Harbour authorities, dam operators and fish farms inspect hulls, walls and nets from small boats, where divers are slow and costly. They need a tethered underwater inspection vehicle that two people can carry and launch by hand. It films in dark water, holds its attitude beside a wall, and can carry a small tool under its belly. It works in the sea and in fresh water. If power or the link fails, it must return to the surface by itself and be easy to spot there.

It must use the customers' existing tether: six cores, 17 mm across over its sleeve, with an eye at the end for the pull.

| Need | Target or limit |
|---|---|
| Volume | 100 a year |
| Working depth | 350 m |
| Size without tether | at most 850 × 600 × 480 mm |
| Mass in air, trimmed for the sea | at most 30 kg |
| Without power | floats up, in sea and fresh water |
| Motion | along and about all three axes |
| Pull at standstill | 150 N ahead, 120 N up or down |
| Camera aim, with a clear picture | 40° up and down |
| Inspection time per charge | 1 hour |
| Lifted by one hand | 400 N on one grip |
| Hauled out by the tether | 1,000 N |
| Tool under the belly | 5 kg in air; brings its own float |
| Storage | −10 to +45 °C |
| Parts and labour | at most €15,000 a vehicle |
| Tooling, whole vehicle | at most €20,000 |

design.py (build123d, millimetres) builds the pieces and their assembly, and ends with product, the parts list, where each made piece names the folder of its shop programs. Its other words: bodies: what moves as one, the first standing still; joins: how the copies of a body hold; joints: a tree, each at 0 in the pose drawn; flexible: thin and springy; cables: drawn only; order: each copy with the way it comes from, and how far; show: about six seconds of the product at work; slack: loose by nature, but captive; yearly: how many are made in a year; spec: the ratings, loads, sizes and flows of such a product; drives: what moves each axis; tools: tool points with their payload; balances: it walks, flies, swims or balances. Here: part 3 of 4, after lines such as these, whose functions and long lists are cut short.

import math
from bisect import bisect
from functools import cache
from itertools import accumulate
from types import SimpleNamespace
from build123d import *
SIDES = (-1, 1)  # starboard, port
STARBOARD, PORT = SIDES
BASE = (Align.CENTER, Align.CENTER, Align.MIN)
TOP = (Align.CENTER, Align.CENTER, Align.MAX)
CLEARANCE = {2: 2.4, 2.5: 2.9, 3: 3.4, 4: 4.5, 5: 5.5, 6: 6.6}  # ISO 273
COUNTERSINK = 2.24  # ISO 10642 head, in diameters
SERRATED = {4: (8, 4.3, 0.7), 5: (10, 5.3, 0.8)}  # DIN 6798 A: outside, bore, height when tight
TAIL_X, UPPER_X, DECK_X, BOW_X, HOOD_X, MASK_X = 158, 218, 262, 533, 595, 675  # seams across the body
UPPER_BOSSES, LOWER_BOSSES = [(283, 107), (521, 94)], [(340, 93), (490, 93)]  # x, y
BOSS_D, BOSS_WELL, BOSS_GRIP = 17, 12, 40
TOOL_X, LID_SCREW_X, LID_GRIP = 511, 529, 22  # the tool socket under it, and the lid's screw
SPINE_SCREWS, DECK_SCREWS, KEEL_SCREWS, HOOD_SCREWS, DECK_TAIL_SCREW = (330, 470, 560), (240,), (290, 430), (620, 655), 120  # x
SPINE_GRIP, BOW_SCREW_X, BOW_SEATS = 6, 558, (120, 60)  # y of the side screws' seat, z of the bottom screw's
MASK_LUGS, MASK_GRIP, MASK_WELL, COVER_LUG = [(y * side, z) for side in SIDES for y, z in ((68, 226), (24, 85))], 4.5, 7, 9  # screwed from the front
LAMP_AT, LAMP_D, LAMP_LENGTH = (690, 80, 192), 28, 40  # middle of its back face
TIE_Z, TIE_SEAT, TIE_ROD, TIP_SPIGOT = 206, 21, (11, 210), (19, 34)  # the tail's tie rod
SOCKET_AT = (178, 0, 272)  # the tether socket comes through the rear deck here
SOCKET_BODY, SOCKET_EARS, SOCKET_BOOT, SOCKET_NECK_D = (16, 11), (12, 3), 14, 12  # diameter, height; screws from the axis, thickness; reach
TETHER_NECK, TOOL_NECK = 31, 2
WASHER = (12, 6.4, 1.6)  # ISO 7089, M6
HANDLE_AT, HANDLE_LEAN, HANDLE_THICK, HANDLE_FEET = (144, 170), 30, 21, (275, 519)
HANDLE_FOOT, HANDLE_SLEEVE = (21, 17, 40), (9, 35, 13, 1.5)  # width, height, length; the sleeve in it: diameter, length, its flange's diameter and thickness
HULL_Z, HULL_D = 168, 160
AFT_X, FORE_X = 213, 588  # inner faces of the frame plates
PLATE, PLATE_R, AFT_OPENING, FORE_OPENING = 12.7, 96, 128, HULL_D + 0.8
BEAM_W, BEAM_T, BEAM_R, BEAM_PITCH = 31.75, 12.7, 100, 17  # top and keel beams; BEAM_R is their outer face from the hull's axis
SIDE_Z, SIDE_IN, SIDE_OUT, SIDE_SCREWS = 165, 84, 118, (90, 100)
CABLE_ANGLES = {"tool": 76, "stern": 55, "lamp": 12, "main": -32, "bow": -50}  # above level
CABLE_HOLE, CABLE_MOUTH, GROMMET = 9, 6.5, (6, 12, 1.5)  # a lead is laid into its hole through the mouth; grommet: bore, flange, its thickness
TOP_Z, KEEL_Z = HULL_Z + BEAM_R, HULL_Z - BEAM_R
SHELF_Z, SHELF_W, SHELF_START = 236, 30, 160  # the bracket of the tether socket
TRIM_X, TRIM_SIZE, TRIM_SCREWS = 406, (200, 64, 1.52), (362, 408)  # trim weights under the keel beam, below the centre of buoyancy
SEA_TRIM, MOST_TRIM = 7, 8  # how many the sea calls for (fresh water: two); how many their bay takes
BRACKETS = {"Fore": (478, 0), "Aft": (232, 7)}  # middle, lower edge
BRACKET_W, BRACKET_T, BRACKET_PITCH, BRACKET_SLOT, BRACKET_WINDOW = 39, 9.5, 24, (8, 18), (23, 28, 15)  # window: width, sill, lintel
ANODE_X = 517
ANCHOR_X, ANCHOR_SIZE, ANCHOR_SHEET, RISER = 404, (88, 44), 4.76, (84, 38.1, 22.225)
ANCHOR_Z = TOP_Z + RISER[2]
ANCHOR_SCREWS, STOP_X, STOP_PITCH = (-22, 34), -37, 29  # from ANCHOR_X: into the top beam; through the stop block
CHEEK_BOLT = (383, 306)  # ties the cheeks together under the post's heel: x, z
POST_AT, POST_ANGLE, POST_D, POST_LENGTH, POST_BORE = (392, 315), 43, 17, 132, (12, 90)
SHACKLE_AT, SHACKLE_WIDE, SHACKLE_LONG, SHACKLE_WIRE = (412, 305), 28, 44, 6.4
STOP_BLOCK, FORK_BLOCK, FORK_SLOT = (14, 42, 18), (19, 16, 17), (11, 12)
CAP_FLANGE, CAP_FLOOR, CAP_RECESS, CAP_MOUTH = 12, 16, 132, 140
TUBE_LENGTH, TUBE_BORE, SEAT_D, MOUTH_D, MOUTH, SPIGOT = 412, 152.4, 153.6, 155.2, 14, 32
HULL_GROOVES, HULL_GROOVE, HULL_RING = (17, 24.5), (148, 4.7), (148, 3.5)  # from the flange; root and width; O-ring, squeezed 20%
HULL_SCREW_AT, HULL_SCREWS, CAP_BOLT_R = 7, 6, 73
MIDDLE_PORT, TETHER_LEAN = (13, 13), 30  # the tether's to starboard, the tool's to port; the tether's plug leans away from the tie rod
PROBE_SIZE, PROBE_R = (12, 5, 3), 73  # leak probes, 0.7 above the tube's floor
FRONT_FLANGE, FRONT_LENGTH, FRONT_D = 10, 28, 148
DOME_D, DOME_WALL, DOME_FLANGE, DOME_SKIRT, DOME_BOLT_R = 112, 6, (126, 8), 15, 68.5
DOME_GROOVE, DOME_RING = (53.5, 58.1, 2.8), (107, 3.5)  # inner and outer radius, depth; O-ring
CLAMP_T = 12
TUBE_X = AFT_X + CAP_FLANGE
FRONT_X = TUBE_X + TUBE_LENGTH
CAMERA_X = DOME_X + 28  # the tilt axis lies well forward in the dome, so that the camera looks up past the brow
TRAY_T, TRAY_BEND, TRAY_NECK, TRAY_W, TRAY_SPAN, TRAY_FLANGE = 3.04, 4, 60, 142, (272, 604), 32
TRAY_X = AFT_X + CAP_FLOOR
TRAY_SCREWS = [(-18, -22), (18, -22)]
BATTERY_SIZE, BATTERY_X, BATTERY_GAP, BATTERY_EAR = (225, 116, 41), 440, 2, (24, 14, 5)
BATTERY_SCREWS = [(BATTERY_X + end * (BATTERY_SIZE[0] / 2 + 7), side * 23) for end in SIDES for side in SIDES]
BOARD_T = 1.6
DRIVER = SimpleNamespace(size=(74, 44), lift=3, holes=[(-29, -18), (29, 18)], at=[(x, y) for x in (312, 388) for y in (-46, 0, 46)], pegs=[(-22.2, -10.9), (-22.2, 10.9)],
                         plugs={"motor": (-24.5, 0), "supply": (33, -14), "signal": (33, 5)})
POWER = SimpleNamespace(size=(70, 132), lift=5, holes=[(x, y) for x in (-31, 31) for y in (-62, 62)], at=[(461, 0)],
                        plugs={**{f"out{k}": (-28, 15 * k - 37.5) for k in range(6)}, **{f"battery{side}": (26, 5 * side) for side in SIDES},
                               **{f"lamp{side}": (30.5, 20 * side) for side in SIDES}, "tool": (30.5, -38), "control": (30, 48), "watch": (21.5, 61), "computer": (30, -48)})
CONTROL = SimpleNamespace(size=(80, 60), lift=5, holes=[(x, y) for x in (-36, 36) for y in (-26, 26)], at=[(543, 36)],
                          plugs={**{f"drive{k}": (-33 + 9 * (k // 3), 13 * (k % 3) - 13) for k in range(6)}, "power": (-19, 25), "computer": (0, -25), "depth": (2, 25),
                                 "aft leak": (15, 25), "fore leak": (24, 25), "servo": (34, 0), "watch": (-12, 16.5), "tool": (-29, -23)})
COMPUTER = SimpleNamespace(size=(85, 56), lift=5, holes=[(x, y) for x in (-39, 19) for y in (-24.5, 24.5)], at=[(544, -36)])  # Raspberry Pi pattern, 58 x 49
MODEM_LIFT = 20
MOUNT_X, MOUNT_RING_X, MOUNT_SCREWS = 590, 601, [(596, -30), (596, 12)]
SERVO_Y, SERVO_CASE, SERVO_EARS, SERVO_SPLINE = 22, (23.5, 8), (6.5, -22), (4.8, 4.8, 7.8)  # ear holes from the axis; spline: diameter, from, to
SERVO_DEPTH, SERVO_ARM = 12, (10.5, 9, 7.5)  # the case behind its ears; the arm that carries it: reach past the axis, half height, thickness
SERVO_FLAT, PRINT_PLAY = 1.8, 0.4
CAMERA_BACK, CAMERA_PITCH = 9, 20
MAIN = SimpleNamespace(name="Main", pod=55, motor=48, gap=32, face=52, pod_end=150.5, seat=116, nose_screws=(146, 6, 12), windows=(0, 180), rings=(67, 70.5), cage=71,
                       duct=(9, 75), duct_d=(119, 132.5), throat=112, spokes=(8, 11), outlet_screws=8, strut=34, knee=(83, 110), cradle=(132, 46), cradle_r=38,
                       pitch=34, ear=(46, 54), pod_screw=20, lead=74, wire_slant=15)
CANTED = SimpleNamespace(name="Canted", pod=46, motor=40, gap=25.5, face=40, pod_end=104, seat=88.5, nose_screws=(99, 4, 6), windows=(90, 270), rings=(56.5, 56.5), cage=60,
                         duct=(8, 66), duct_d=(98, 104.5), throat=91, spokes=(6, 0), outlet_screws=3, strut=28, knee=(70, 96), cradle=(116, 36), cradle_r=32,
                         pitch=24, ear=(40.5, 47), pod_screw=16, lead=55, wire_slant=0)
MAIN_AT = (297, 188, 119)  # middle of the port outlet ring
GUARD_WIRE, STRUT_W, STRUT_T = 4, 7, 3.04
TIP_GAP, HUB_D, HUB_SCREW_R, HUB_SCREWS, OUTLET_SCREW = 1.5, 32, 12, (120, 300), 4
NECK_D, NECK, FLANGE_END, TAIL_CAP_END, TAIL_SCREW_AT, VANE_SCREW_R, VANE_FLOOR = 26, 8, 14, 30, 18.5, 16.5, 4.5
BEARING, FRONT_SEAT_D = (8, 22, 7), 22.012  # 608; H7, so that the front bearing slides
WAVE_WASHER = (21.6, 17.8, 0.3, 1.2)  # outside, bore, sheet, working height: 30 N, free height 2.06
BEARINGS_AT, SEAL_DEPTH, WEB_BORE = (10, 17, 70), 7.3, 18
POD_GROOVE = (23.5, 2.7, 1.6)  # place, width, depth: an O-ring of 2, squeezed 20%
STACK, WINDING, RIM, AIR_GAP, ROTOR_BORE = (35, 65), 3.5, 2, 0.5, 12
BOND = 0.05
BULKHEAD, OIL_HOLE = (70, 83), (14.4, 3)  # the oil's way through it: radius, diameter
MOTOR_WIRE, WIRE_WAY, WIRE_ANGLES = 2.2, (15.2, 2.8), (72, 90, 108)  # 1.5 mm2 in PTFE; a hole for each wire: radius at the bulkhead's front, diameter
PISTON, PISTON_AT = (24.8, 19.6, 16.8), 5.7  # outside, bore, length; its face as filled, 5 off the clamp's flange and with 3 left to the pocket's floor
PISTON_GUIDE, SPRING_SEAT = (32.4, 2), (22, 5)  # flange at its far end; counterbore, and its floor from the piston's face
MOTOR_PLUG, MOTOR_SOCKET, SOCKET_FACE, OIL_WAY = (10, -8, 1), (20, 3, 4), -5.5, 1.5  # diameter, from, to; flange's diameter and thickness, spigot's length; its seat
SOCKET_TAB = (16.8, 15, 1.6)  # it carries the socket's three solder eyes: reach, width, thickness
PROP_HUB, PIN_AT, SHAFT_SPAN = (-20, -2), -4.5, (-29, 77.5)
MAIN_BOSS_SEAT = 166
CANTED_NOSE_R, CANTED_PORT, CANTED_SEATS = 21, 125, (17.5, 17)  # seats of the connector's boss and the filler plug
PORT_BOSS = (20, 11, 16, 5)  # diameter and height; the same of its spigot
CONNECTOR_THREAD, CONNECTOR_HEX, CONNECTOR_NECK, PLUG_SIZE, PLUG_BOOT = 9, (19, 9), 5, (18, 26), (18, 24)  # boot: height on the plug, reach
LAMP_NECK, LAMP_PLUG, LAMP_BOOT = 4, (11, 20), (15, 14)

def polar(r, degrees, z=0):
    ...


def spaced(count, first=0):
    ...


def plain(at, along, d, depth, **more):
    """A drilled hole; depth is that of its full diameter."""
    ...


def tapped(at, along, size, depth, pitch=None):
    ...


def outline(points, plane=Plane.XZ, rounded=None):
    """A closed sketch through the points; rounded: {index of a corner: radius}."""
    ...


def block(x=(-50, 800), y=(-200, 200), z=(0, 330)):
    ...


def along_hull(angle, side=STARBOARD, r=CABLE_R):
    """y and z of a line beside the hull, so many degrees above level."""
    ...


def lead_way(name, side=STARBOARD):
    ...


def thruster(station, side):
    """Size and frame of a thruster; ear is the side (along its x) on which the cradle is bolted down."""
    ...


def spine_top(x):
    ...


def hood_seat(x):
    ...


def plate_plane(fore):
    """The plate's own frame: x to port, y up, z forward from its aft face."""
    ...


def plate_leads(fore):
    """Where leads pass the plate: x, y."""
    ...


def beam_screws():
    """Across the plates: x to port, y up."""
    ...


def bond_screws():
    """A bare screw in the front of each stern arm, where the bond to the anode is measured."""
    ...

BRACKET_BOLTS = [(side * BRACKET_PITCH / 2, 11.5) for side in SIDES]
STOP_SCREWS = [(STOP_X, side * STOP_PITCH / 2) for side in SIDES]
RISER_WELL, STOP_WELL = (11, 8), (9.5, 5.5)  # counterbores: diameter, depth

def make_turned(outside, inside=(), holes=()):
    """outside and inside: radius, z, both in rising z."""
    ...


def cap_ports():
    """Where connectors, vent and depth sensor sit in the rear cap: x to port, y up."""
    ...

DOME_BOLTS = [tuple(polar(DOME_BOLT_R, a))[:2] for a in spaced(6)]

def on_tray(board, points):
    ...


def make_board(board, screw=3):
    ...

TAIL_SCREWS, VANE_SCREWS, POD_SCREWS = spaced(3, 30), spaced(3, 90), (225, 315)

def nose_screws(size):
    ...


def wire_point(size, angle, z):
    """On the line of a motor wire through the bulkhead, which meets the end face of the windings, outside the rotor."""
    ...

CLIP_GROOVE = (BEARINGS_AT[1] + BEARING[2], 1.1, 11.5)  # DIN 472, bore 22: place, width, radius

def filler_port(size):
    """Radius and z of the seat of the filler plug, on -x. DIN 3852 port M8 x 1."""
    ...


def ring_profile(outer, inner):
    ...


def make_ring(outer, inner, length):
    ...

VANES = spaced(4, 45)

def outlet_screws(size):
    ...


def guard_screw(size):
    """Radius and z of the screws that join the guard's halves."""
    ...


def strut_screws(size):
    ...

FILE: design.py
def make_screw(standard, d, length):
    with BuildPart() as screw:
        if standard == "ISO10642":
            head = COUNTERSINK * d / 2
            points, top, key = [(head, 0), (d / 2, d / 2 - head)], 0, {3: 2, 4: 2.5}[d]
        elif standard == "ISO4762":
            head = {2: 3.8, 2.5: 4.5, 3: 5.5, 4: 7, 5: 8.5, 6: 10}[d] / 2
            points, top, key = [(head - 0.08 * d, d), (head, 0.9 * d), (head, 0), (d / 2, 0)], d, {2: 1.5, 2.5: 2, 3: 2.5, 4: 3, 5: 4, 6: 5}[d]
        elif standard == "ISO7380":
            points, top, key = [(0.45 * d, 0.55 * d), (0.78 * d, 0.33 * d), (0.95 * d, 0.08 * d), (0.95 * d, 0), (d / 2, 0)], 0.55 * d, {3: 2, 4: 2.5, 5: 3}[d]
        else:
            points, top, key = [(0.62 * d, 0.83 * d), (0.95 * d, 0.48 * d), (0.95 * d, 0), (d / 2, 0)], 0.83 * d, 0
        tip = [(d / 2, 0.12 * d - length), (0.38 * d, -length)] if key else [(d / 2, 0.8 * d - length), (0.1 * d, -length)]
        revolve(outline([(0, top), *points, *tip, (0, -length)]), axis=Axis.Z)
        with BuildSketch(Plane.XY.offset(top)):
            if key:
                RegularPolygon(key / 2, 6, major_radius=False)
            else:
                Rectangle(d, d / 4)
                Rectangle(d / 4, d)
        extrude(amount=-0.42 * d, mode=Mode.SUBTRACT)
    return screw.part


def make_hexagon(flats, high, bore, collar=0, stud=(0, 0), deep=None):
    """A nut or a standoff."""
    with BuildPart() as piece:
        with BuildSketch():
            RegularPolygon(flats / 2, 6, major_radius=False)
        extrude(amount=high)
        if collar:
            Cylinder(0.46 * flats, high + collar, align=BASE)
        if stud[0]:
            Cylinder(stud[0] / 2, stud[1], align=TOP)
        with Locations((0, 0, high + collar)):
            Hole(bore / 2, deep)
    return piece.part


def make_o_ring(bore, cord):
    with BuildPart() as ring:
        Torus((bore + cord) / 2, cord / 2)
    return ring.part


def bearing_track(play):
    """Where the rings meet."""
    land, balls, low, high = 6.25 + play, 5.5 + play, 2 + play, BEARING[2] - 2 - play
    return [(land, low), (balls, low), (balls, high), (land, high)]


def make_bearing_outer():
    r, wide, track = BEARING[1] / 2, BEARING[2], bearing_track(0.05)
    land = track[0][0]
    return make_turned([(r - 0.3, 0), (r, 0.3), (r, wide - 0.3), (r - 0.3, wide)], [(9.4, 0), (9.4, 0.3), (land, 0.3), *track, (land, wide - 0.3), (9.4, wide - 0.3), (9.4, wide)])


def make_bearing_inner():
    r, wide, track = BEARING[0] / 2, BEARING[2], bearing_track(0)
    return make_turned([(track[0][0], 0), *track, (track[0][0], wide)], [(r, 0), (r, wide)])


def make_shaft_seal():
    """DIN 3760 AS, 8 x 22 x 7; the spring side faces the oil, and the second lip keeps the silt out."""
    # Its rubber jacket is 0.3 larger than the seat, and is drawn as fitted
    section = [(10.5, 0), (11, 0.7), (11, 6.3), (10.5, 7), (9.3, 7), (9, 6.6), (9, 2), (6.1, 2), (5.8, 3), (6.8, 4.3), (6.5, 6.2), (6.1, 6.6), (5.6, 6.6), (3.9, 5),
               (5.2, 2.3), (3.93, 0.5), (4.3, 0.2), (5.5, 1), (5.9, 0)]
    with BuildPart() as seal:
        revolve(outline(section), axis=Axis.Z)
    return seal.part


def make_wave_washer():
    outer, inner, sheet, high = WAVE_WASHER
    wave = lambda r: Edge.make_spline([polar(r, a, (high - sheet) / 2 * (1 + polar(1, 3 * a).X)) for a in spaced(36)], periodic=True)
    with BuildPart() as washer:
        extrude(Face.make_surface_from_curves(wave(inner / 2), wave(outer / 2)), amount=sheet, dir=(0, 0, 1))
    return washer.part


def make_serrated_washer(size):
    outer, bore, high = SERRATED[size]
    with BuildPart() as washer:
        with BuildSketch():
            add(ring_profile(outer, bore))
            with PolarLocations(outer / 2, 11):
                Rectangle(0.2 * outer, 0.4, mode=Mode.SUBTRACT)
        extrude(amount=high)
    return washer.part


def make_circlip(groove, wide, lug, thick, gap):
    """DIN 471 or 472; wide and lug run outward from the groove's floor, or inward if negative."""
    with BuildPart() as clip:
        with BuildSketch():
            add(ring_profile(*sorted((groove, groove + 2 * lug), reverse=True)))
            with Locations((0, -groove / 2)):
                Rectangle(gap + 5, groove, mode=Mode.INTERSECT)
            add(ring_profile(*sorted((groove, groove + 2 * wide), reverse=True)))
            Rectangle(gap, groove, align=(Align.CENTER, Align.MAX), mode=Mode.SUBTRACT)
        extrude(amount=thick)
    return clip.part


def make_stator(size):
    with BuildPart() as stack:
        add(make_ring(size.motor, size.gap, STACK[1] - STACK[0]))
        with PolarLocations(size.gap / 2, 12):
            Box(2.4, 1.2, STACK[1] - STACK[0], align=BASE, mode=Mode.SUBTRACT)  # slot mouths
    return stack.part


def make_windings(size):
    outer, inner = size.motor - 2 * RIM, size.gap + 2.6
    with BuildPart() as heads:
        for z in (-WINDING, STACK[1] - STACK[0]):
            with Locations((0, 0, z)):
                add(make_ring(outer, inner, WINDING))
        for z in (-WINDING, STACK[1] - STACK[0] + WINDING):
            with Locations((0, 0, z)):
                with PolarLocations((outer + inner) / 4, 12, 15):
                    Box(outer - inner, 0.8, WINDING * 1.5, mode=Mode.SUBTRACT)  # between the coils
    return heads.part


def make_rotor(size):
    length = STACK[1] - STACK[0] + 4
    with BuildPart() as rotor:
        add(make_ring(size.gap - 2 * AIR_GAP, ROTOR_BORE, length))
        with PolarLocations(size.gap / 2 - AIR_GAP, 10):
            Box(5, 0.5, length, align=BASE, mode=Mode.SUBTRACT)  # between the magnets
    return rotor.part


def make_filler_plug(head):
    """DIN 908, or DIN 910 with a hexagon head."""
    with BuildPart() as plug:
        revolve(outline([(0, 3), (6.5, 3), (7, 2.5), (7, 0), (4, 0), (4, -7.3), (3.3, -8), (0, -8)]), axis=Axis.Z)
        with BuildSketch(Plane.XY.offset(3)):
            RegularPolygon(5 if head else 2, 6, major_radius=False)
        extrude(amount=head or -4, mode=Mode.ADD if head else Mode.SUBTRACT)
    return plug.part


def make_connector(stem):
    flats, high = CONNECTOR_HEX
    with BuildPart() as connector:
        with BuildSketch():
            RegularPolygon(flats / 2, 6, major_radius=False)
        extrude(amount=high)
        Cylinder(6, stem, align=TOP)
        Cylinder(5, high + CONNECTOR_NECK, align=BASE)
        Cylinder(4, high + CONNECTOR_NECK + 10, align=BASE)
    return connector.part


def make_elbow_plug(size=PLUG_SIZE, boot=PLUG_BOOT, pin=8):
    (d, length), (z, reach) = size, boot
    with BuildPart() as plug:
        Cylinder(d / 2, length, align=BASE)
        fillet(plug.edges().sort_by(Axis.Z)[-1], d / 6)
        add(Solid.make_cone(d / 2 - 1.5, d / 4 + 0.1, reach, Plane((0, 0, z), z_dir=(1, 0, 0))))
        Cylinder(pin / 2 - 0.05, 10.3, align=BASE, mode=Mode.SUBTRACT)
    return plug.part


def make_socket(neck):
    """For open water: its back is moulded onto its lead, so that no terminal is wet. The lead leaves along x."""
    (d, high), (ear, thick) = SOCKET_BODY, SOCKET_EARS
    with BuildPart() as socket:
        with BuildSketch():
            SlotCenterToCenter(2 * ear, 6, rotation=90)
            with GridLocations(0, 2 * ear, 1, 2):
                Circle(CLEARANCE[3] / 2, mode=Mode.SUBTRACT)
        extrude(amount=thick)
        Cylinder(d / 2, high, align=BASE)
        add(Solid.make_cone(5, 4, SOCKET_BOOT, Plane((0, 0, high / 2), z_dir=(1, 0, 0))))
        Cylinder(SOCKET_NECK_D / 2, high + neck, align=BASE)
        Cylinder(4, high + neck + 10, align=BASE)
    return socket.part


def make_blanking_cap():
    return make_turned([(7, 0), (7, 11), (6, 12)], [(3.95, 0), (3.95, 10.3), (0, 10.3), (0, 12)])


def make_motor_plug():
    """z from the diaphragm's seat, as for the socket."""
    d, low, high = MOTOR_PLUG
    return make_turned([(d / 2 - 0.6, low), (d / 2, low + 0.6), (d / 2, high)], [(OIL_WAY / 2, low), (OIL_WAY / 2, high)])


def make_motor_socket():
    (flange, thick, spigot), r, bore, floor = MOTOR_SOCKET, WEB_BORE / 2 - BOND, MOTOR_PLUG[0] / 2 + 0.15, MOTOR_PLUG[1] - 0.5
    low, top = SOCKET_FACE - spigot, SOCKET_FACE + thick
    reach, wide, tab = SOCKET_TAB
    with BuildPart() as socket:
        add(make_turned([(r, low), (r, SOCKET_FACE), (flange / 2, SOCKET_FACE), (flange / 2, top)], [(OIL_WAY / 2, low), (OIL_WAY / 2, floor), (bore, floor), (bore, top - 0.6), (bore + 0.6, top)]))
        with BuildSketch(Plane.XY.offset(SOCKET_FACE)):
            add(ring_profile(2 * reach, flange - 1))
            Rectangle(wide, 2 * reach, align=(Align.CENTER, Align.MIN), mode=Mode.INTERSECT)
        extrude(amount=tab)
    return socket.part


def make_handle_sleeve():
    """It takes the screw's preload off the nylon."""
    d, length, flange, thick = HANDLE_SLEEVE
    return make_turned([(d / 2, 0), (d / 2, length - thick), (flange / 2, length - thick), (flange / 2, length)], [(CLEARANCE[6] / 2, 0), (CLEARANCE[6] / 2, length)])


PENETRATOR = (16, 7, 20)  # across flats, height, thread


def make_penetrator():
    """A vent plug or depth sensor with an M10 thread and its own face seal."""
    flats, high, thread = PENETRATOR
    with BuildPart() as plug:
        with BuildSketch():
            RegularPolygon(flats / 2, 6, major_radius=False)
        extrude(amount=high)
        Cylinder(5, thread, align=TOP)
    return plug.part


def make_dome():
    r = DOME_D / 2
    with BuildPart() as dome:
        with BuildSketch(Plane.XZ):
            with BuildLine():
                Polyline((r - DOME_WALL, DOME_SKIRT), (r - DOME_WALL, 0), (DOME_FLANGE[0] / 2, 0), (DOME_FLANGE[0] / 2, DOME_FLANGE[1]), (r, DOME_FLANGE[1]), (r, DOME_SKIRT))
                CenterArc((0, DOME_SKIRT), r, 0, 90)
                CenterArc((0, DOME_SKIRT), r - DOME_WALL, 0, 90)
                Line((0, DOME_SKIRT + r), (0, DOME_SKIRT + r - DOME_WALL))
            make_face()
        revolve(axis=Axis.Z)
    return dome.part


def make_lamp():
    """Its socket stands through the mask's seat."""
    r, end, pin = LAMP_D / 2, LAMP_LENGTH, -LAMP_NECK - 10
    outside = [(2.5, pin), (2.5, -LAMP_NECK), (4, -LAMP_NECK), (4, 0), (r, 0), (r, end - 1), (r - 1, end)]
    return make_turned(outside, [(0, pin), (0, end - 2), (r - 3, end - 2), (r - 3, end)], [tapped((side * 9.5, 0, 0), (0, 0, 1), 3, 7) for side in SIDES])


def make_battery():
    with BuildPart() as pack:
        with Locations((BATTERY_X, 0, -BATTERY_GAP)):
            Box(*BATTERY_SIZE, align=TOP)
        fillet(pack.edges().filter_by(Axis.X), 8)
        with Locations(*[(x - math.copysign(6, x - BATTERY_X), y) for x, y in BATTERY_SCREWS]):
            Box(*BATTERY_EAR, align=TOP)
        with Locations(*BATTERY_SCREWS):
            Hole(CLEARANCE[3] / 2)
    return pack.part


def make_module(size, holes, parts):
    """A bought board with its tallest parts: x, y, length, width, height."""
    with BuildPart() as module:
        add(make_board(SimpleNamespace(size=size, holes=holes), 2.5))
        for x, y, *body in parts:
            with Locations((x, y, BOARD_T)):
                Box(*body, align=BASE)
    return module.part


def make_servo():
    (long, wide), ears = SERVO_CASE, SERVO_EARS
    with BuildPart() as case:
        add(block((wide / 2 - long, wide / 2), (-wide / 2, wide / 2), (-SERVO_DEPTH, SERVO_SPLINE[1])))
        add(block((ears[1] - 2.2, ears[0] + 2.2), (-wide / 2, wide / 2), (0, 2.5)))
        with Locations(*[(x, 0) for x in ears]):
            Hole(1.15)
        with Locations((0, 0, SERVO_SPLINE[1])):
            Hole(SERVO_SPLINE[0] / 2 + 0.05, 3)
    return case.part


def make_servo_output():
    d, low, high = SERVO_SPLINE
    with BuildPart() as output:
        add(make_turned([(d / 2, low - 3), (d / 2, high)], holes=[plain((0, 0, high), (0, 0, -1), 2, 4.5)]))
        add(block((SERVO_FLAT, d), z=(low, high + 1)), mode=Mode.SUBTRACT)
    return output.part


def make_grommet():
    """It is slit to go round its lead; the slit is closed as fitted"""
    bore, flange, lip = GROMMET
    with BuildPart() as grommet:
        add(make_ring(CABLE_HOLE, bore, PLATE))
        with Locations((0, 0, -lip), (0, 0, PLATE)):
            add(make_ring(flange, bore, lip))
    return grommet.part


def make_camera():
    with BuildPart() as camera:
        Box(25, 24, BOARD_T, align=BASE)
        Box(14, 14, 9, align=BASE)
        Cylinder(6.5, 22, align=BASE)
        with Locations(*[(side * CAMERA_PITCH / 2, 0) for side in SIDES]):
            Hole(1.2)
    return camera.part


def make_shackle():
    """Wide D shackle; its pin lies along z, its bow along x."""
    half, wire = (SHACKLE_WIDE + SHACKLE_WIRE) / 2, SHACKLE_WIRE
    straight = SHACKLE_LONG - half
    with BuildPart() as shackle:
        with BuildLine(Plane.XZ) as path:
            Line((3, -half), (straight, -half))
            ThreePointArc((straight, -half), (SHACKLE_LONG, 0), (straight, half))
            Line((straight, half), (3, half))
        with BuildSketch(Plane.YZ.offset(3)):
            with Locations((0, -half)):
                Circle(wire / 2 - 0.1)
        sweep(path=path.line)
        with Locations((0, 0, -half), (0, 0, half)):
            Cylinder(6.5, wire)
        Hole(3.2)
    return shackle.part


def make_anode():
    return make_turned([(2.5, -9), (2.5, 0), (7, 0), (7, 25), (6, 26)])


def make_slab(*size):
    with BuildPart() as slab:
        Box(*size, align=BASE)
    return slab.part


# ================= Where each copy sits, and the order of assembly

PLACES, SCREWS, LEAD_ENDS, HULL_PLUGS, LAMP_PLUGS, JOINS, BODIES = {}, {}, {}, {}, {}, [], {"vehicle": []}
AHEAD, ASTERN, UP, DOWN = (1, 0, 0), (-1, 0, 0), (0, 0, 1), (0, 0, -1)
HAND = {STARBOARD: "Starboard", PORT: "Port"}
SCREW_NAMES = {"ISO4762": "Cap screw M", "ISO10642": "Countersunk screw M", "ISO7380": "Button screw M", "TAPPING": "Tapping screw "}


def copy(name, place=Location()):
    PLACES.setdefault(name, []).append(place)
    return f"{name}-{len(PLACES[name])}"

def copies(piece, name):
    return [place * piece for place in PLACES[name]]


def facing(origin, z_dir, x_dir=None):
    return Plane(origin, x_dir=x_dir, z_dir=z_dir).location


def turned_by(place, way):
    return (place * Pos(*way)).position - place.position


def put(names, way=None, travel=0):
    step = {"put": [names] if isinstance(names, str) else list(names)}
    return step | {"from": [round(v, 5) for v in way], "travel": travel} if way else step


def group(name, steps, way, travel):
    return [{"group": name, "steps": steps}, put("@" + name, way, travel)]


def screws(standard, d, length, seats, frame=Location(), bonded=(), black=False):
    """Steps that drive a screw at each seat: the point that its head bears on, and the way its head faces. bonded: the seats that get a serrated washer."""
    name = f"{'Black screw M' if black else SCREW_NAMES[standard]}{d}x{length}"
    SCREWS[name], ways, washers = (standard, d, length), {}, []
    for k, (at, out) in enumerate(seats):
        place = frame * facing(at, out)
        if k in bonded:
            washers.append(put(copy(f"Serrated washer M{d}", place), turned_by(place, UP), 10))
            place *= Pos(0, 0, SERRATED[d][2])
        ways.setdefault(tuple(round(v, 5) for v in turned_by(place, UP)), []).append(copy(name, place))
    return washers + [put(names, way, length + 3) for way, names in ways.items()]


def around(r, angles, z):
    return [(polar(r, a, z), polar(1, a)) for a in angles]


def named(steps):
    return [name for step in steps for name in step["put"]]


def plug_in(connector, kind, port, boot, face=CONNECTOR_HEX[1] + CONNECTOR_NECK, shape=PLUG_BOOT):
    """The plug on a connector, and the end of its boot."""
    axis = turned_by(port, UP)
    plug = copy(kind, facing(port.position + axis * face, axis, boot))
    JOINS.append([plug, connector, "press"])  # pushed on, and locked by its own sleeve
    LEAD_ENDS[plug] = port.position + axis * (face + shape[0]) + boot * shape[1]
    return plug


def elbow(port):
    return (port * Pos(0, 0, CONNECTOR_HEX[1] + CONNECTOR_NECK + PLUG_BOOT[0])).position


def guard_steps(unit, tag):
    """Each half of a guard is TIG welded in a jig. It is a light cage: 40 to 70 N on its aft ring bend it, and six screws change it."""
    size, frame, halves = unit.size, unit.frame.location, []
    for half, long in ((frame, True), (frame * Rot(0, 0, 180), False)):
        kind = f"{size.name} {'long' if long else 'short'} strut"
        struts = [copy(kind, half * facing((0, STRUT_T, 0), (0, -1, 0), (1, 0, 0))), copy(kind, half * facing((0, 0, 0), (0, 1, 0), (-1, 0, 0)))]
        rings = [copy(f"Half ring {2 * r:g}", half * Pos(0, 0, z)) for r, z in zip(size.rings, (0, size.cage))]
        out = turned_by(half, (0, 1, 0))
        steps = [put(rings[0]), put(struts, -out, 10), put(rings[1], out, 10)]
        if long:
            steps.append(put(copy(f"{size.name} guard bar", half * facing((0, *guard_screw(size)), (0, size.rings[1] - size.rings[0], size.cage))), out, 10))
        JOINS.extend([ring, other, "weld"] for ring in rings for other in named(steps) if other not in rings)
        halves.append(group(f"{tag} {'outer' if long else 'inner'} guard", steps, out, 80))
    on_struts = lambda points: [((side * u, STRUT_T, z), (0, 1, 0)) for u, z in points for side in SIDES]
    return [*halves[0], *screws("ISO4762", 3, 8, on_struts(strut_screws(size)), frame), *halves[1], *screws("ISO4762", 3, 6, on_struts([guard_screw(size)]), frame)]


def thruster_steps(unit):
    """Builds one thruster aside, and notes its copies and its leads' ends on the unit."""
    size, ear, frame = unit.size, unit.ear, unit.frame.location
    tag = unit.tag = f"{HAND[unit.side].lower()} {unit.station}"
    pod = frame * Pos(0, 0, size.face)
    nose = pod * Rot(0, 0, 0 if ear > 0 else 180)
    fore, aft, out, sideways = unit.frame.z_dir, -unit.frame.z_dir, unit.frame.y_dir, unit.frame.x_dir * ear
    own = lambda name, z=0, place=pod: copy(f"{size.name} {name}", place * Pos(0, 0, z))
    shared = lambda name, z=0, place=pod: copy(name, place * Pos(0, 0, z))

    tail, shaft, rotor, seal = own("tail cap"), shared("Shaft"), own("rotor", STACK[0] - 2), shared("Shaft seal")
    bearings = [(shared("Bearing outer ring", z), shared("Bearing inner ring", z)) for z in BEARINGS_AT]
    clip, pin = shared("Shaft circlip", BEARINGS_AT[0] - 0.8), copy("Drive pin", pod * facing((-8, 0, PIN_AT), AHEAD))
    # The front bearing is pressed on by its inner ring while the bare shaft stands with its collar on a hollow anvil.
    spindle = [put(shaft), put(rotor, fore, 50), put(bearings[2], fore, 12)]
    cartridge = [put(tail), put(own("pod seal", POD_GROOVE[0] + POD_GROOVE[1] / 2), fore, 10), put(bearings[0], fore, 25), put(bearings[1], fore, 20),
                 put(shared("Bore circlip", CLIP_GROOVE[0]), fore, 10), *group(f"{tag} rotor", spindle, fore, 65), put(clip, aft, 45), put(seal, aft, 40)]

    # The connector's wires are drawn through nose and tube to the motor plug. Plug and socket are clocked in a jig, and meet as the nose goes in.
    cap, piston = own("nose cap", 0, nose), size.seat + PISTON_AT
    tube, clamp, inner_plug, inner_socket = (shared(name, size.seat) for name in ("Wire tube", "Diaphragm clamp", "Motor plug", "Motor socket"))
    boss_place = nose * (Pos(0, 0, MAIN_BOSS_SEAT) if size is MAIN else facing((CANTED_SEATS[0], 0, CANTED_PORT), AHEAD))
    port = boss_place * Pos(0, 0, PORT_BOSS[1])
    boss, connector, axis, boot = copy("Connector boss", boss_place), copy("Bulkhead connector", port), turned_by(port, UP), -out
    if size is CANTED:
        boot = Vector(elbow(port).X, *lead_way(unit.station, unit.side)) - elbow(port)
        boot = (boot - axis * boot.dot(axis)).normalized()
    plug = plug_in(connector, "Elbow plug", port, boot)
    capping = [put(cap), put(tube, aft, 35), put(shared("Compensator spring", piston + SPRING_SEAT[1]), aft, 30), put(shared("Compensator piston", piston), aft, 25),
               put(shared("Diaphragm", size.seat), aft, 18), put(clamp, aft, 15), *group(f"{tag} inlet", [put(boss), put(connector, axis, 15)], axis, 20), put(inner_plug, aft, 10)]
    seat, z = filler_port(size)
    filler = nose * facing((-seat, 0, z), ASTERN)

    housing, stator = own("pod"), own("stator", STACK[0])
    propeller = copy(f"{size.name} propeller {'left' if unit.side == PORT else 'right'}", pod)
    washer, nut = (copy(name, pod * facing((0, 0, PROP_HUB[0] - z), DOWN)) for name, z in (("Washer M6", 0), ("Lock nut M6", WASHER[2])))
    carrier = shared("Oil displacer") if size is MAIN else housing
    # The cartridge goes in on a guide fixture, which holds the rotor off the stator; the front bearing slides into its seat, against the wave washer.
    steps = [put(housing), put([stator, own("windings", STACK[0])], aft, 60), *([put(carrier, fore, 70)] if size is MAIN else []), put(inner_socket, fore, 50),
             put(shared("Wave washer", BEARINGS_AT[2] + BEARING[2]), aft, 70), *group(f"{tag} cartridge", cartridge, aft, 70),
             *screws("ISO10642", 3, 8, around(size.pod / 2, TAIL_SCREWS, TAIL_SCREW_AT), pod), *group(f"{tag} nose", capping, fore, 45),
             *screws("ISO10642", 3, size.nose_screws[2], around(size.pod / 2, nose_screws(size), size.nose_screws[0]), pod),
             put(copy("Filler seal", filler), -sideways, 12), put(own("filler plug", 1, filler), -sideways, 15),
             put(own("vane ring", 0, frame), aft, 60), *screws("ISO4762", 3, 10, [(polar(VANE_SCREW_R, a, NECK - VANE_FLOOR), DOWN) for a in VANE_SCREWS], pod),
             put(pin, unit.frame.x_dir, 20), put(propeller, aft, 35), put(washer, aft, 15), put(nut, aft, 15),
             put(own("duct", 0, frame), aft, 80), *screws("TAPPING", 2.2, 13, around(size.duct_d[1] / 2, VANES, size.cage), frame),
             put(own("outlet grille", 0, frame), aft, 30), *screws("TAPPING", 2.2, 9.5, around(size.duct_d[0] / 2, outlet_screws(size), size.duct[0] + OUTLET_SCREW), frame),
             put(shared("Hub cap", size.duct[0], frame), aft, 10), *screws("TAPPING", 2.2, 9.5, [(polar(HUB_SCREW_R, a, size.duct[0] - 3), DOWN) for a in HUB_SCREWS], frame),
             put(copy(f"{size.name} cradle", frame * Pos(0, 0, size.cradle[0]) * Rot(0, 0 if ear > 0 else 180, 0)), -out, 40),
             *screws("ISO10642", 4, size.pod_screw, around(size.cradle_r, POD_SCREWS, size.cradle[0]), frame), *guard_steps(unit, tag)]

    glued = [(stator, housing), (rotor, shaft), (tube, cap), (boss, cap), (inner_plug, clamp), (inner_socket, carrier), *[(carrier, housing)] * (size is MAIN)]
    JOINS.extend([*[[*pair, "glue"] for pair in glued], [seal, tail, "press"], *[[inner, shaft, "press"] for _, inner in bearings]])
    BODIES[f"{tag} rotor"] = [shaft, rotor, clip, pin, propeller, washer, nut, *[inner for _, inner in bearings]]
    unit.motor, unit.pod, unit.lead = [stator, rotor], pod, LEAD_ENDS[plug]
    ear_seats = [((ear * size.ear[0], 0, z), (0, 1, 0)) for _, z in strut_screws(size)]
    return [*group(f"{tag} thruster", steps, out, 150), *screws("ISO4762", 5, 80 if size is MAIN else 25, ear_seats, frame, bonded=(0, 1)), put(plug, axis, 12)]


def on_axis(x, way=1):
    """A turned piece on the hull's axis; its x is to port when it faces ahead, and its y is up."""
    return facing((x, 0, HULL_Z), (way, 0, 0), (0, way, 0))


TRAY = Pos(0, 0, HULL_Z)


def board_steps(name, board, pad=False):
    holes, top = on_tray(board, board.holes), board.lift + BOARD_T
    steps = [put([copy(f"Spacer {board.lift}", TRAY * Pos(*at)) for at in holes], UP, 10)]
    if pad:
        steps.append(put([copy("Thermal pad", TRAY * Pos(x - 8, y)) for x, y in board.at], UP, 10))
        JOINS.extend([name, "Tray-1", "glue"] for name in steps[-1]["put"])
    steps.append(put([copy(name, TRAY * Pos(*at, board.lift)) for at in board.at], UP, 20))
    return steps + screws("ISO4762", 3, board.lift + 5, [((*at, top), UP) for at in holes], TRAY)


def camera_steps():
    tilt = TRAY * Pos(CAMERA_X, 0, 0)
    servo = tilt * facing((0, SERVO_Y, 0), (0, -1, 0), AHEAD)
    case, output, cradle = copy("Tilt servo", servo), copy("Tilt servo output", servo), copy("Camera cradle", tilt)
    mount, probe = copy("Camera mount", TRAY), copy("Leak probe", TRAY * facing((MOUNT_RING_X, 0, -PROBE_R), ASTERN, (0, 1, 0)))
    JOINS.append([probe, mount, "glue"])
    steps = [put(mount), put(probe, ASTERN, 10), put([case, output], (0, -1, 0), 25), *screws("TAPPING", 2.2, 9.5, [((x, 0, 2.5), UP) for x in SERVO_EARS], servo)]
    moving = [put(cradle, (0, -1, 0), 10), *screws("ISO4762", 2, 5, [((0, 0, SERVO_SPLINE[2] + 1.5), UP)], servo),
              put(copy("Camera", tilt * facing((-CAMERA_BACK, 0, 0), AHEAD, UP)), (0, -1, 0), 30),
              *screws("TAPPING", 2.2, 6.5, [((BOARD_T - CAMERA_BACK, 0, side * CAMERA_PITCH / 2), AHEAD) for side in SIDES], tilt)]
    BODIES["camera"] = [output, *named(moving)]
    return [*group("camera head", steps + moving, AHEAD, 30), *screws("ISO4762", 3, 8, [((*at, 4), UP) for at in MOUNT_SCREWS], TRAY)]


def hull_fittings():
    """Steps that fit connectors, vent and depth sensor to the rear cap. Except for the tether's, each plug's boot points to its grommet."""
    fittings, nuts = [], []
    for (name, side), at in cap_ports().items():
        port = on_axis(TUBE_X) * facing((*at, -CAP_FLANGE), DOWN)
        if name == "top":
            fittings.append(copy("Depth sensor" if side == PORT else "Vent plug", port))
            continue
        kinds = (f"{name.title()} connector", f"{name.title()} plug") if name in ("tether", "tool") else ("Hull connector", "Elbow plug")
        boot = Vector(0, side * polar(1, TETHER_LEAN).Y, polar(1, TETHER_LEAN).X) if name == "tether" else Vector(AFT_X, *lead_way(name, side)) - port.position
        fittings.append(copy(kinds[0], port))
        nuts.append(copy("Port nut", facing(port.position + (CAP_FLOOR, 0, 0), AHEAD, UP)))
        HULL_PLUGS[name, side] = plug_in(fittings[-1], kinds[1], port, boot.normalized())
    return [put(fittings, ASTERN, 25), put(nuts, AHEAD, 35)]


def hull_steps():
    rear, front = on_axis(TUBE_X), on_axis(FRONT_X, -1)
    rings = lambda cap, way: [put(copy("Hull seal", cap * Pos(0, 0, z + HULL_GROOVE[1] / 2)), way, 25) for z in HULL_GROOVES]
    cap, probe = copy("Rear cap", rear), copy("Leak probe", rear * Pos(0, -PROBE_R, SPIGOT))
    JOINS.append([probe, cap, "glue"])
    posts, deck = on_tray(COMPUTER, COMPUTER.holes), COMPUTER.lift + BOARD_T
    steps = [put(cap), *hull_fittings(), *rings(rear, AHEAD), put(probe, AHEAD, 10), put(copy("Tray", TRAY), AHEAD, 40),
             *screws("ISO4762", 4, 10, [((TRAY_X + TRAY_T, *at), AHEAD) for at in TRAY_SCREWS], TRAY),
             put(copy("Battery", TRAY * Pos(0, 0, -TRAY_T)), DOWN, 50), *screws("ISO4762", 3, 8, [((*at, -TRAY_T - BATTERY_EAR[2]), DOWN) for at in BATTERY_SCREWS], TRAY),
             *board_steps("Driver board", DRIVER, True), *board_steps("Power board", POWER), *board_steps("Control board", CONTROL),
             put([copy("Standoff 5", TRAY * Pos(*at)) for at in posts], UP, 10), put(copy("Computer", TRAY * Pos(*COMPUTER.at[0], COMPUTER.lift)), UP, 20),
             put([copy(f"Standoff {MODEM_LIFT}", TRAY * Pos(*at, deck)) for at in posts], UP, 25), put(copy("Modem", TRAY * Pos(*COMPUTER.at[0], deck + MODEM_LIFT)), UP, 20),
             *screws("ISO4762", 2.5, 5, [((*at, deck + MODEM_LIFT + BOARD_T), UP) for at in posts], TRAY), *camera_steps(),
             put(copy("Hull tube", rear), AHEAD, 480), *screws("ISO10642", 3, 8, around(HULL_D / 2, spaced(HULL_SCREWS, 30), HULL_SCREW_AT), rear)]
    window = on_axis(FRONT_X + FRONT_LENGTH)
    nose = [put(copy("Front cap", front)), *rings(front, ASTERN), put(copy("Dome seal", window * Pos(0, 0, -DOME_GROOVE[2] / 2)), AHEAD, 10), put(copy("Dome", window), AHEAD, 20),
            put(copy("Dome clamp", window), AHEAD, 80), *screws("ISO4762", 4, 20, [((*at, CLAMP_T), UP) for at in DOME_BOLTS], window, bonded=(0,))]
    return [*steps, *group("front end", nose, AHEAD, 110), *screws("ISO10642", 3, 8, around(HULL_D / 2, spaced(HULL_SCREWS, 30), HULL_SCREW_AT), front)]


def bracket_place(name):
    x, low = BRACKETS[name]
    return facing((x, BRACKET_T / 2, low), (0, -1, 0), AHEAD)


def frame_steps():
    """The leads come made up, with a plug on each end. They are laid into the plates before their grommets go in."""
    aft, fore = plate_plane(False).location, plate_plane(True).location
    keel = [put(copy("Keel beam", Pos(0, 0, KEEL_Z + BEAM_T) * Rot(180, 0, 0)))]
    for name, (x, _) in BRACKETS.items():
        keel += [put(copy(f"{name} belly bracket", bracket_place(name)), DOWN, 20),
                 *screws("ISO4762", 4, 20, [((x + side * BRACKET_PITCH / 2, 0, KEEL_Z + BEAM_T), UP) for side in SIDES], bonded=(0,))]
    beams = [copy("Top beam", Pos(0, 0, TOP_Z - BEAM_T)), *[copy("Side beam", Pos(0, 0, SIDE_Z) * Rot(0 if side == PORT else 180, 0, 0) * Pos(0, 0, -BEAM_T / 2)) for side in SIDES]]
    grommets = lambda place, at_bow: [copy("Grommet", place * Pos(at)) for at in plate_leads(at_bow)]
    tool = facing((TOOL_X, 0, TOP_Z), UP, ASTERN)
    socket, cap = copy("Tool socket", tool), copy("Blanking cap", tool * Pos(0, 0, SOCKET_BODY[1] + TOOL_NECK))
    JOINS.append([cap, socket, "press"])
    return [put(copy("Aft frame plate", aft)), *group("keel", keel, AHEAD, 30), put(beams, AHEAD, 30), put(copy("Socket bracket"), ASTERN, 20),
            *screws("ISO4762", 5, 25, [((u, v, -TRAY_T * (v > HULL_D / 2)), DOWN) for u, v in beam_screws()], aft, bonded=(0, 1, 4, 6)),
            *screws("ISO7380", 5, 10, [(at, UP) for at in bond_screws()], aft, bonded=(0, 1)),
            put(copy("Fore frame plate", fore), AHEAD, 30), *screws("ISO4762", 5, 25, [((*at, PLATE), UP) for at in beam_screws()], fore, bonded=(0, 1)),
            put(socket, UP, 20), *socket_screws(tool, 8), put(cap, UP, 15), put(grommets(aft, False), ASTERN, 20), put(grommets(fore, True), AHEAD, 20)]


def socket_screws(place, length):
    return screws("ISO4762", 3, length, [((0, side * SOCKET_EARS[0], SOCKET_EARS[1]), UP) for side in SIDES], place)


def fairing_steps():
    steps = [put(copy("Bow float"), AHEAD, 30)]
    for side, hand in HAND.items():
        steps.append(put([copy(f"{hand} upper float"), copy(f"{hand} lower float")], (0, side, 0), 130))
    steps += [put(copy("Bow cover"), AHEAD, 160), *screws("ISO4762", 5, 20, [((BOW_SCREW_X, side * BOW_SEATS[0], SIDE_Z), (0, side, 0)) for side in SIDES], black=True),
              *screws("ISO7380", 5, 16, [((BOW_SCREW_X, 0, BOW_SEATS[1]), DOWN)])]
    for side, hand in HAND.items():
        out = (0, side, 0)
        steps += [put(copy(f"{hand} upper fairing"), out, 130), put(copy(f"{hand} lower fairing"), out, 150),
                  *screws("ISO4762", 5, 50, [((u, side * v, SIDE_Z + up * (BEAM_T / 2 + BOSS_GRIP)), (0, 0, up)) for up, bosses in ((1, UPPER_BOSSES), (-1, LOWER_BOSSES)) for u, v in bosses])]
    return steps


TETHER_SOCKET = facing((*SOCKET_AT[:2], SHELF_Z), UP, (0, STARBOARD, 0))


def cartridge_steps():
    """With tail, hood and mask off, the hull comes out of the bow for its battery and boards; frame, fairings, leads and thrusters stay."""
    x, y, z = LAMP_AT
    ports = {side: facing((x, side * y, z), ASTERN) for side in SIDES}
    lamps = {side: copy("Lamp", facing(port.position, AHEAD, UP)) for side, port in ports.items()}
    for side, port in ports.items():
        LAMP_PLUGS[side] = plug_in(lamps[side], "Lamp plug", port, (Vector(x, *lamp_arch(side)[0][1:]) - port.position).normalized(), LAMP_NECK, LAMP_BOOT)
    JOINS.append(["Mask float-1", "Bow mask-1", "glue"])
    mask = [put(copy("Bow mask")), put(copy("Mask float"), ASTERN, 70), put(lamps.values(), AHEAD, 75),
            *screws("ISO4762", 3, 10, [((x - LAMP_NECK, side * y, z + dz), ASTERN) for side in SIDES for dz in (-9.5, 9.5)]), put(LAMP_PLUGS.values(), ASTERN, 15)]
    return [*group("hull", hull_steps(), AHEAD, 500), *screws("ISO4762", 5, 25, [(polar(CAP_BOLT_R, a), DOWN) for a in spaced(6)], plate_plane(False).location, bonded=(0,)),
            put([*HULL_PLUGS.values(), copy("Tether socket", TETHER_SOCKET)], ASTERN, 40), *socket_screws(TETHER_SOCKET, 6),
            *group("mask", mask, AHEAD, 80), *screws("TAPPING", 2.9, 13, [((MASK_X + MASK_GRIP, *at), AHEAD) for at in MASK_LUGS])]


def lamp_arch(side):
    """A lamp's lead crosses over the dome's clamp to the far side: the slack lets it be plugged in with the mask held off."""
    first, last = 17, 180 - CABLE_ANGLES["lamp"]
    return [(LAMP_AT[0] - LAMP_NECK - LAMP_BOOT[0] - 2.6 * k + side * (0, 3, 3, 2, 0, 0)[k], *along_hull(first + (last - first) * (k + 1) / 6, side, 78.5)) for k in range(6)]


def cover_steps():
    JOINS.append(["Tail float-1", "Tail shell-1", "glue"])
    stack = KEEL_Z - SEA_TRIM * TRIM_SIZE[2]
    trim = [put(copy("Trim weight", Pos(0, 0, KEEL_Z - (k + 1) * TRIM_SIZE[2])), DOWN, 75) for k in range(SEA_TRIM)]
    plug = plug_in("Tether socket-1", "Tether plug", TETHER_SOCKET, Vector(AHEAD), SOCKET_BODY[1] + TETHER_NECK)
    LEAD_ENDS["tether"] = LEAD_ENDS[plug]
    on_beam = lambda places: screws("ISO4762", 4, 16, [((x, 0, TOP_Z + SPINE_GRIP), UP) for x in places])
    return [put(copy("Tie rod", facing((TIE_ROD[0], 0, TIE_Z), ASTERN)), ASTERN, 30),
            *group("tail", [put(copy("Tail shell")), put(copy("Tail float"), AHEAD, 130)], ASTERN, 200), put(copy("Tail tip"), ASTERN, 40),
            put(copy("Lock nut M5", facing((TIE_SEAT, 0, TIE_Z), ASTERN)), ASTERN, 30),
            *trim, *screws("ISO4762", 4, 20, [((x, 0, stack), DOWN) for x in TRIM_SCREWS]),
            put(copy("Keel strip"), DOWN, 80), *screws("ISO4762", 4, 16, [((x, 0, KEEL_Z - SPINE_GRIP), DOWN) for x in KEEL_SCREWS]),
            put(copy("Anode", facing((ANODE_X, 0, KEEL_Z), DOWN)), DOWN, 30), put(copy("Rear deck"), UP, 50), *on_beam(DECK_SCREWS),
            *screws("TAPPING", 2.9, 9.5, [((DECK_TAIL_SCREW, 0, spine_top(DECK_TAIL_SCREW) - 3.5), UP)]), put(copy("Spine cover"), UP, 40), *on_beam(SPINE_SCREWS),
            put(copy("Port lid"), UP, 40), *screws("ISO4762", 3, 30, [((LID_SCREW_X, 0, TOP_Z + LID_GRIP), UP)], black=True),
            put(copy("Hood"), UP, 40), *screws("TAPPING", 2.9, 13, [((x, 0, hood_seat(x) + 4), UP) for x in HOOD_SCREWS]), put(plug, UP, 15)]


# The tether's core leaves its braid in a moulded splice, and runs on to the deck plug in a slack bight. This tail is 380 long; the braid's end is never more
# than 335 from the plug, wherever the tether leads, so the shackle takes all the pull.
SPLICE = (368, -25, 344), (308, -118, 349)
SPLICE_STEPS = [(10, 0, 0), (13, 0, 6), (16, 0, 12), (19, 8, 18), (22, 14, 24)]  # diameter, and how far from each end it stops
BIGHT, BIGHT_R = [(281, -160, 351), (246, -160, 316), (228, 0, 300)], 24  # how far it stands out to starboard


def anchor_steps():
    (aft, fore), deck = ANCHOR_SCREWS, ANCHOR_Z + ANCHOR_SHEET
    base, post = copy("Anchor base", Pos(ANCHOR_X, 0, ANCHOR_Z)), copy("Recovery post", facing((POST_AT[0], 0, POST_AT[1]), (-polar(1, POST_ANGLE).X, 0, polar(1, POST_ANGLE).Y)))
    cheeks = [copy("Anchor cheek", facing((ANCHOR_X, y, deck), (0, -1, 0), AHEAD)) for y in (-POST_D / 2, POST_D / 2 + ANCHOR_SHEET)]
    JOINS.extend([[cheek, other, "weld"] for cheek in cheeks for other in (base, post)])
    pin, half = facing((SHACKLE_AT[0], 0, SHACKLE_AT[1]), (0, -1, 0), AHEAD), SHACKLE_WIDE / 2 + SHACKLE_WIRE
    shackle = copy("Shackle", pin)
    bolt = [*screws("ISO4762", 6, 50, [((0, 0, half), UP)], pin), put(copy("Lock nut M6", pin * facing((0, 0, -half), DOWN, AHEAD)), (0, 1, 0), 15)]
    tie, wide = facing((CHEEK_BOLT[0], 0, CHEEK_BOLT[1]), (0, -1, 0), AHEAD), POST_D / 2 + ANCHOR_SHEET
    tied = [*screws("ISO7380", 5, 35, [((0, 0, wide), UP)], tie), put(copy("Lock nut M5", tie * facing((0, 0, -wide), DOWN, AHEAD)), (0, 1, 0), 15)]
    BODIES["shackle"] = [shackle, *named(bolt)]
    return [put(copy("Anchor riser", Pos(ANCHOR_X, 0, TOP_Z)), UP, 30), *screws("ISO4762", 6, 25, [((ANCHOR_X + aft, 0, ANCHOR_Z - RISER_WELL[1]), UP)]),
            *group("anchor", [put(base), put(cheeks, UP, 10), put(post, UP, 40), *tied], UP, 20),
            put(copy("Stop block", Pos(ANCHOR_X + STOP_X, 0, deck)), ASTERN, 30), put(copy("Lead fork", Pos(ANCHOR_X + fore, 0, deck)), UP, 20),
            *screws("ISO4762", 5, 30, [((ANCHOR_X + x, y, deck + STOP_BLOCK[2] - STOP_WELL[1]), UP) for x, y in STOP_SCREWS]),
            *screws("ISO4762", 6, 45, [((ANCHOR_X + fore, 0, deck + FORK_BLOCK[2] - FORK_SLOT[1]), UP)]),
            put(shackle, UP, 60), *bolt]


THRUSTERS = [thruster(station, side) for station in ("main", "bow", "stern") for side in SIDES]
ORDER = [*frame_steps(), *fairing_steps(), *cartridge_steps(), *cover_steps()]
for side, hand in HAND.items():
    ORDER += [put(copy("Pylon", facing((MAIN_AT[0] + MAIN.cradle[0], side * SIDE_OUT, SIDE_Z), (0, side, 0), AHEAD)), (0, side, 0), 30), put(copy(f"{hand} handle"), (0, side, 0), 40),
              put([copy("Handle sleeve", facing((x, side * SIDE_OUT, SIDE_Z), (0, side, 0))) for x in HANDLE_FEET], (0, side, 0), 45),
              *screws("ISO4762", 6, 45, [((x, side * (SIDE_OUT + HANDLE_SLEEVE[1]), SIDE_Z), (0, side, 0)) for x in HANDLE_FEET], black=True)]
for place in map(bracket_place, BRACKETS):
    ORDER += [*screws("ISO7380", 4, 16, [((*at, BRACKET_T), UP) for at in BRACKET_BOLTS], place),
              put([copy("Lock nut M4", place * facing((*at, 0), DOWN, AHEAD)) for at in BRACKET_BOLTS], (0, 1, 0), 12)]
for unit in THRUSTERS:
    ORDER += thruster_steps(unit)
ORDER += anchor_steps()


# ================= Cables; one with several cores is drawn as one
# Supply rails
#   21.6 V, 75 A   battery with protection board and thermistor -> two pairs of leads -> power board; all that follows draws 68 A
#   21.6 V, 2 x 32 A   a 35 A cut-off relay for each side -> a plug-in fuse for each thruster (main 20 A, canted 15 A) -> its driver board (main 14 A, canted 9 A)
#   21.6 V, 2 x 0.7 A  a self-resetting 1.1 A fuse for each lamp -> lamp -> lamp switch
#   21.6 V, 2 A    high-side switch, off until the pilot turns a tool on -> self-resetting 2.5 A fuse -> tool socket. Its second pair is RS-485: it ends on two
#                  suppressors and a transceiver that bears 70 V, on the control board, and only the transceiver's logic side reaches the computer
#   5 V, 3 A       plug-in slow 2 A fuse -> relay coils, precharge, and the converter on the power board -> computer with modem and camera; control board with tilt servo
#   3.3 V, 0.2 A   regulator on the control board -> microcontroller, inertial unit, depth sensor, leak probes
# Arming: the control board measures both banks. They must be dead with the relays open, or it reports a welded contact and won't arm. It then charges each
#   bank's 1540 uF through 15 ohms for 0.2 s, and closes the relays only within 2 V of the battery.
# Motors: each driver board -> three cores of 1.5 mm2 -> connector in the rear cap -> lead along the hull -> connector on the pod -> wire tube -> motor plug -> windings.
#   No brakes, no encoders: back-EMF. Each driver measures its current and heat, holds its rated current, allows 25 A for 0.2 s, and stops a fouled propeller.
# Control board: a pulse line to each driver, on which it reports back, and one to the tilt servo; I2C to the depth sensor; two leak probes; a serial line to the computer.
# Tether socket, six poles: a pair to the modem and on to the computer; a pair to the battery's switch input; a pair to its fused charge input (25.2 V, 5 A).
# On, off and stop: the console's switch closes the switch pair through the tether, so the stop button, or a cut or unplugged tether, switches the battery off.
#   The control board drops the relays after one second without the link. On a leak it warns the pilot and drives up to the surface. The console and the charger are left out.

def cable(d, finish, corners, radius=None, last="vehicle"):
    """A lead along straights between the corners, which are rounded."""
    corners, radius = [Vector(p) for p in corners], radius or 3.3 * d
    legs = [b - a for a, b in zip(corners, corners[1:])]
    points = [(corners[0], legs[0])]
    for k, (a, b) in enumerate(zip(legs, legs[1:])):
        room = min(a.length / (2 if k else 1.02), b.length / (2 if k < len(legs) - 2 else 1.02))
        back = min(radius * math.tan(math.radians(a.get_angle(b)) / 2), room)
        points += [(corners[k + 1] - a.normalized() * back, a), (corners[k + 1] + b.normalized() * back, b)]
    points.append((corners[-1], legs[-1]))
    points = [p for k, p in enumerate(points) if k in (0, len(points) - 1) or min((p[0] - q[0]).length for q in (points[k - 1], points[-1])) > 1]
    through = [["vehicle", [round(v, 2) for v in at], [round(v, 3) for v in way.normalized()]] for at, way in points]
    through[-1][0] = last
    return {"d": d, "finish": finish, "through": through}


def port_point(name, side, x):
    y, up = cap_ports()[name, side]
    return x, y, HULL_Z + up


def socket(board, plug, k=0):
    return Vector(board.at[k][0] + board.plugs[plug][0], board.at[k][1] + board.plugs[plug][1], HULL_Z + board.lift + BOARD_T + 1)


def over(point, high):
    return point.X, point.Y, HULL_Z + high


def jumper(d, finish, start, end, high):
    return cable(d, finish, [start, over(start, high), over(end, high), end])


def motor_wires(unit):
    """From the pod's connector to the motor plug, and from the socket to the windings. The stator's own wires are drawn taut through the bulkhead,
    soldered to the socket and cut off before the rotor goes in, so that no slack lies beside it."""
    size, wires, stem = unit.size, [], PORT_BOSS[1] - CONNECTOR_THREAD
    for shift, angle in zip(spaced(3, 180), WIRE_ANGLES):
        u, v, _ = polar(0.6 * MOTOR_WIRE, shift)
        high = CANTED_PORT + 1 - u
        start = [(unit.ear * u, v, MAIN_BOSS_SEAT + stem)] if size is MAIN else [(unit.ear * (CANTED_SEATS[0] + stem), v, high), (unit.ear * u, v, high)]
        tail = [*[polar(WIRE_WAY[0], angle, size.seat + SOCKET_FACE)] * (size is MAIN), wire_point(size, angle, BULKHEAD[1]), wire_point(size, angle, STACK[1] + WINDING)]
        wires += [cable(MOTOR_WIRE, "red plastic", [(unit.pod * Pos(*p)).position for p in corners]) for corners in ([*start, (unit.ear * u, v, size.seat + MOTOR_PLUG[2])], tail)]
    return wires
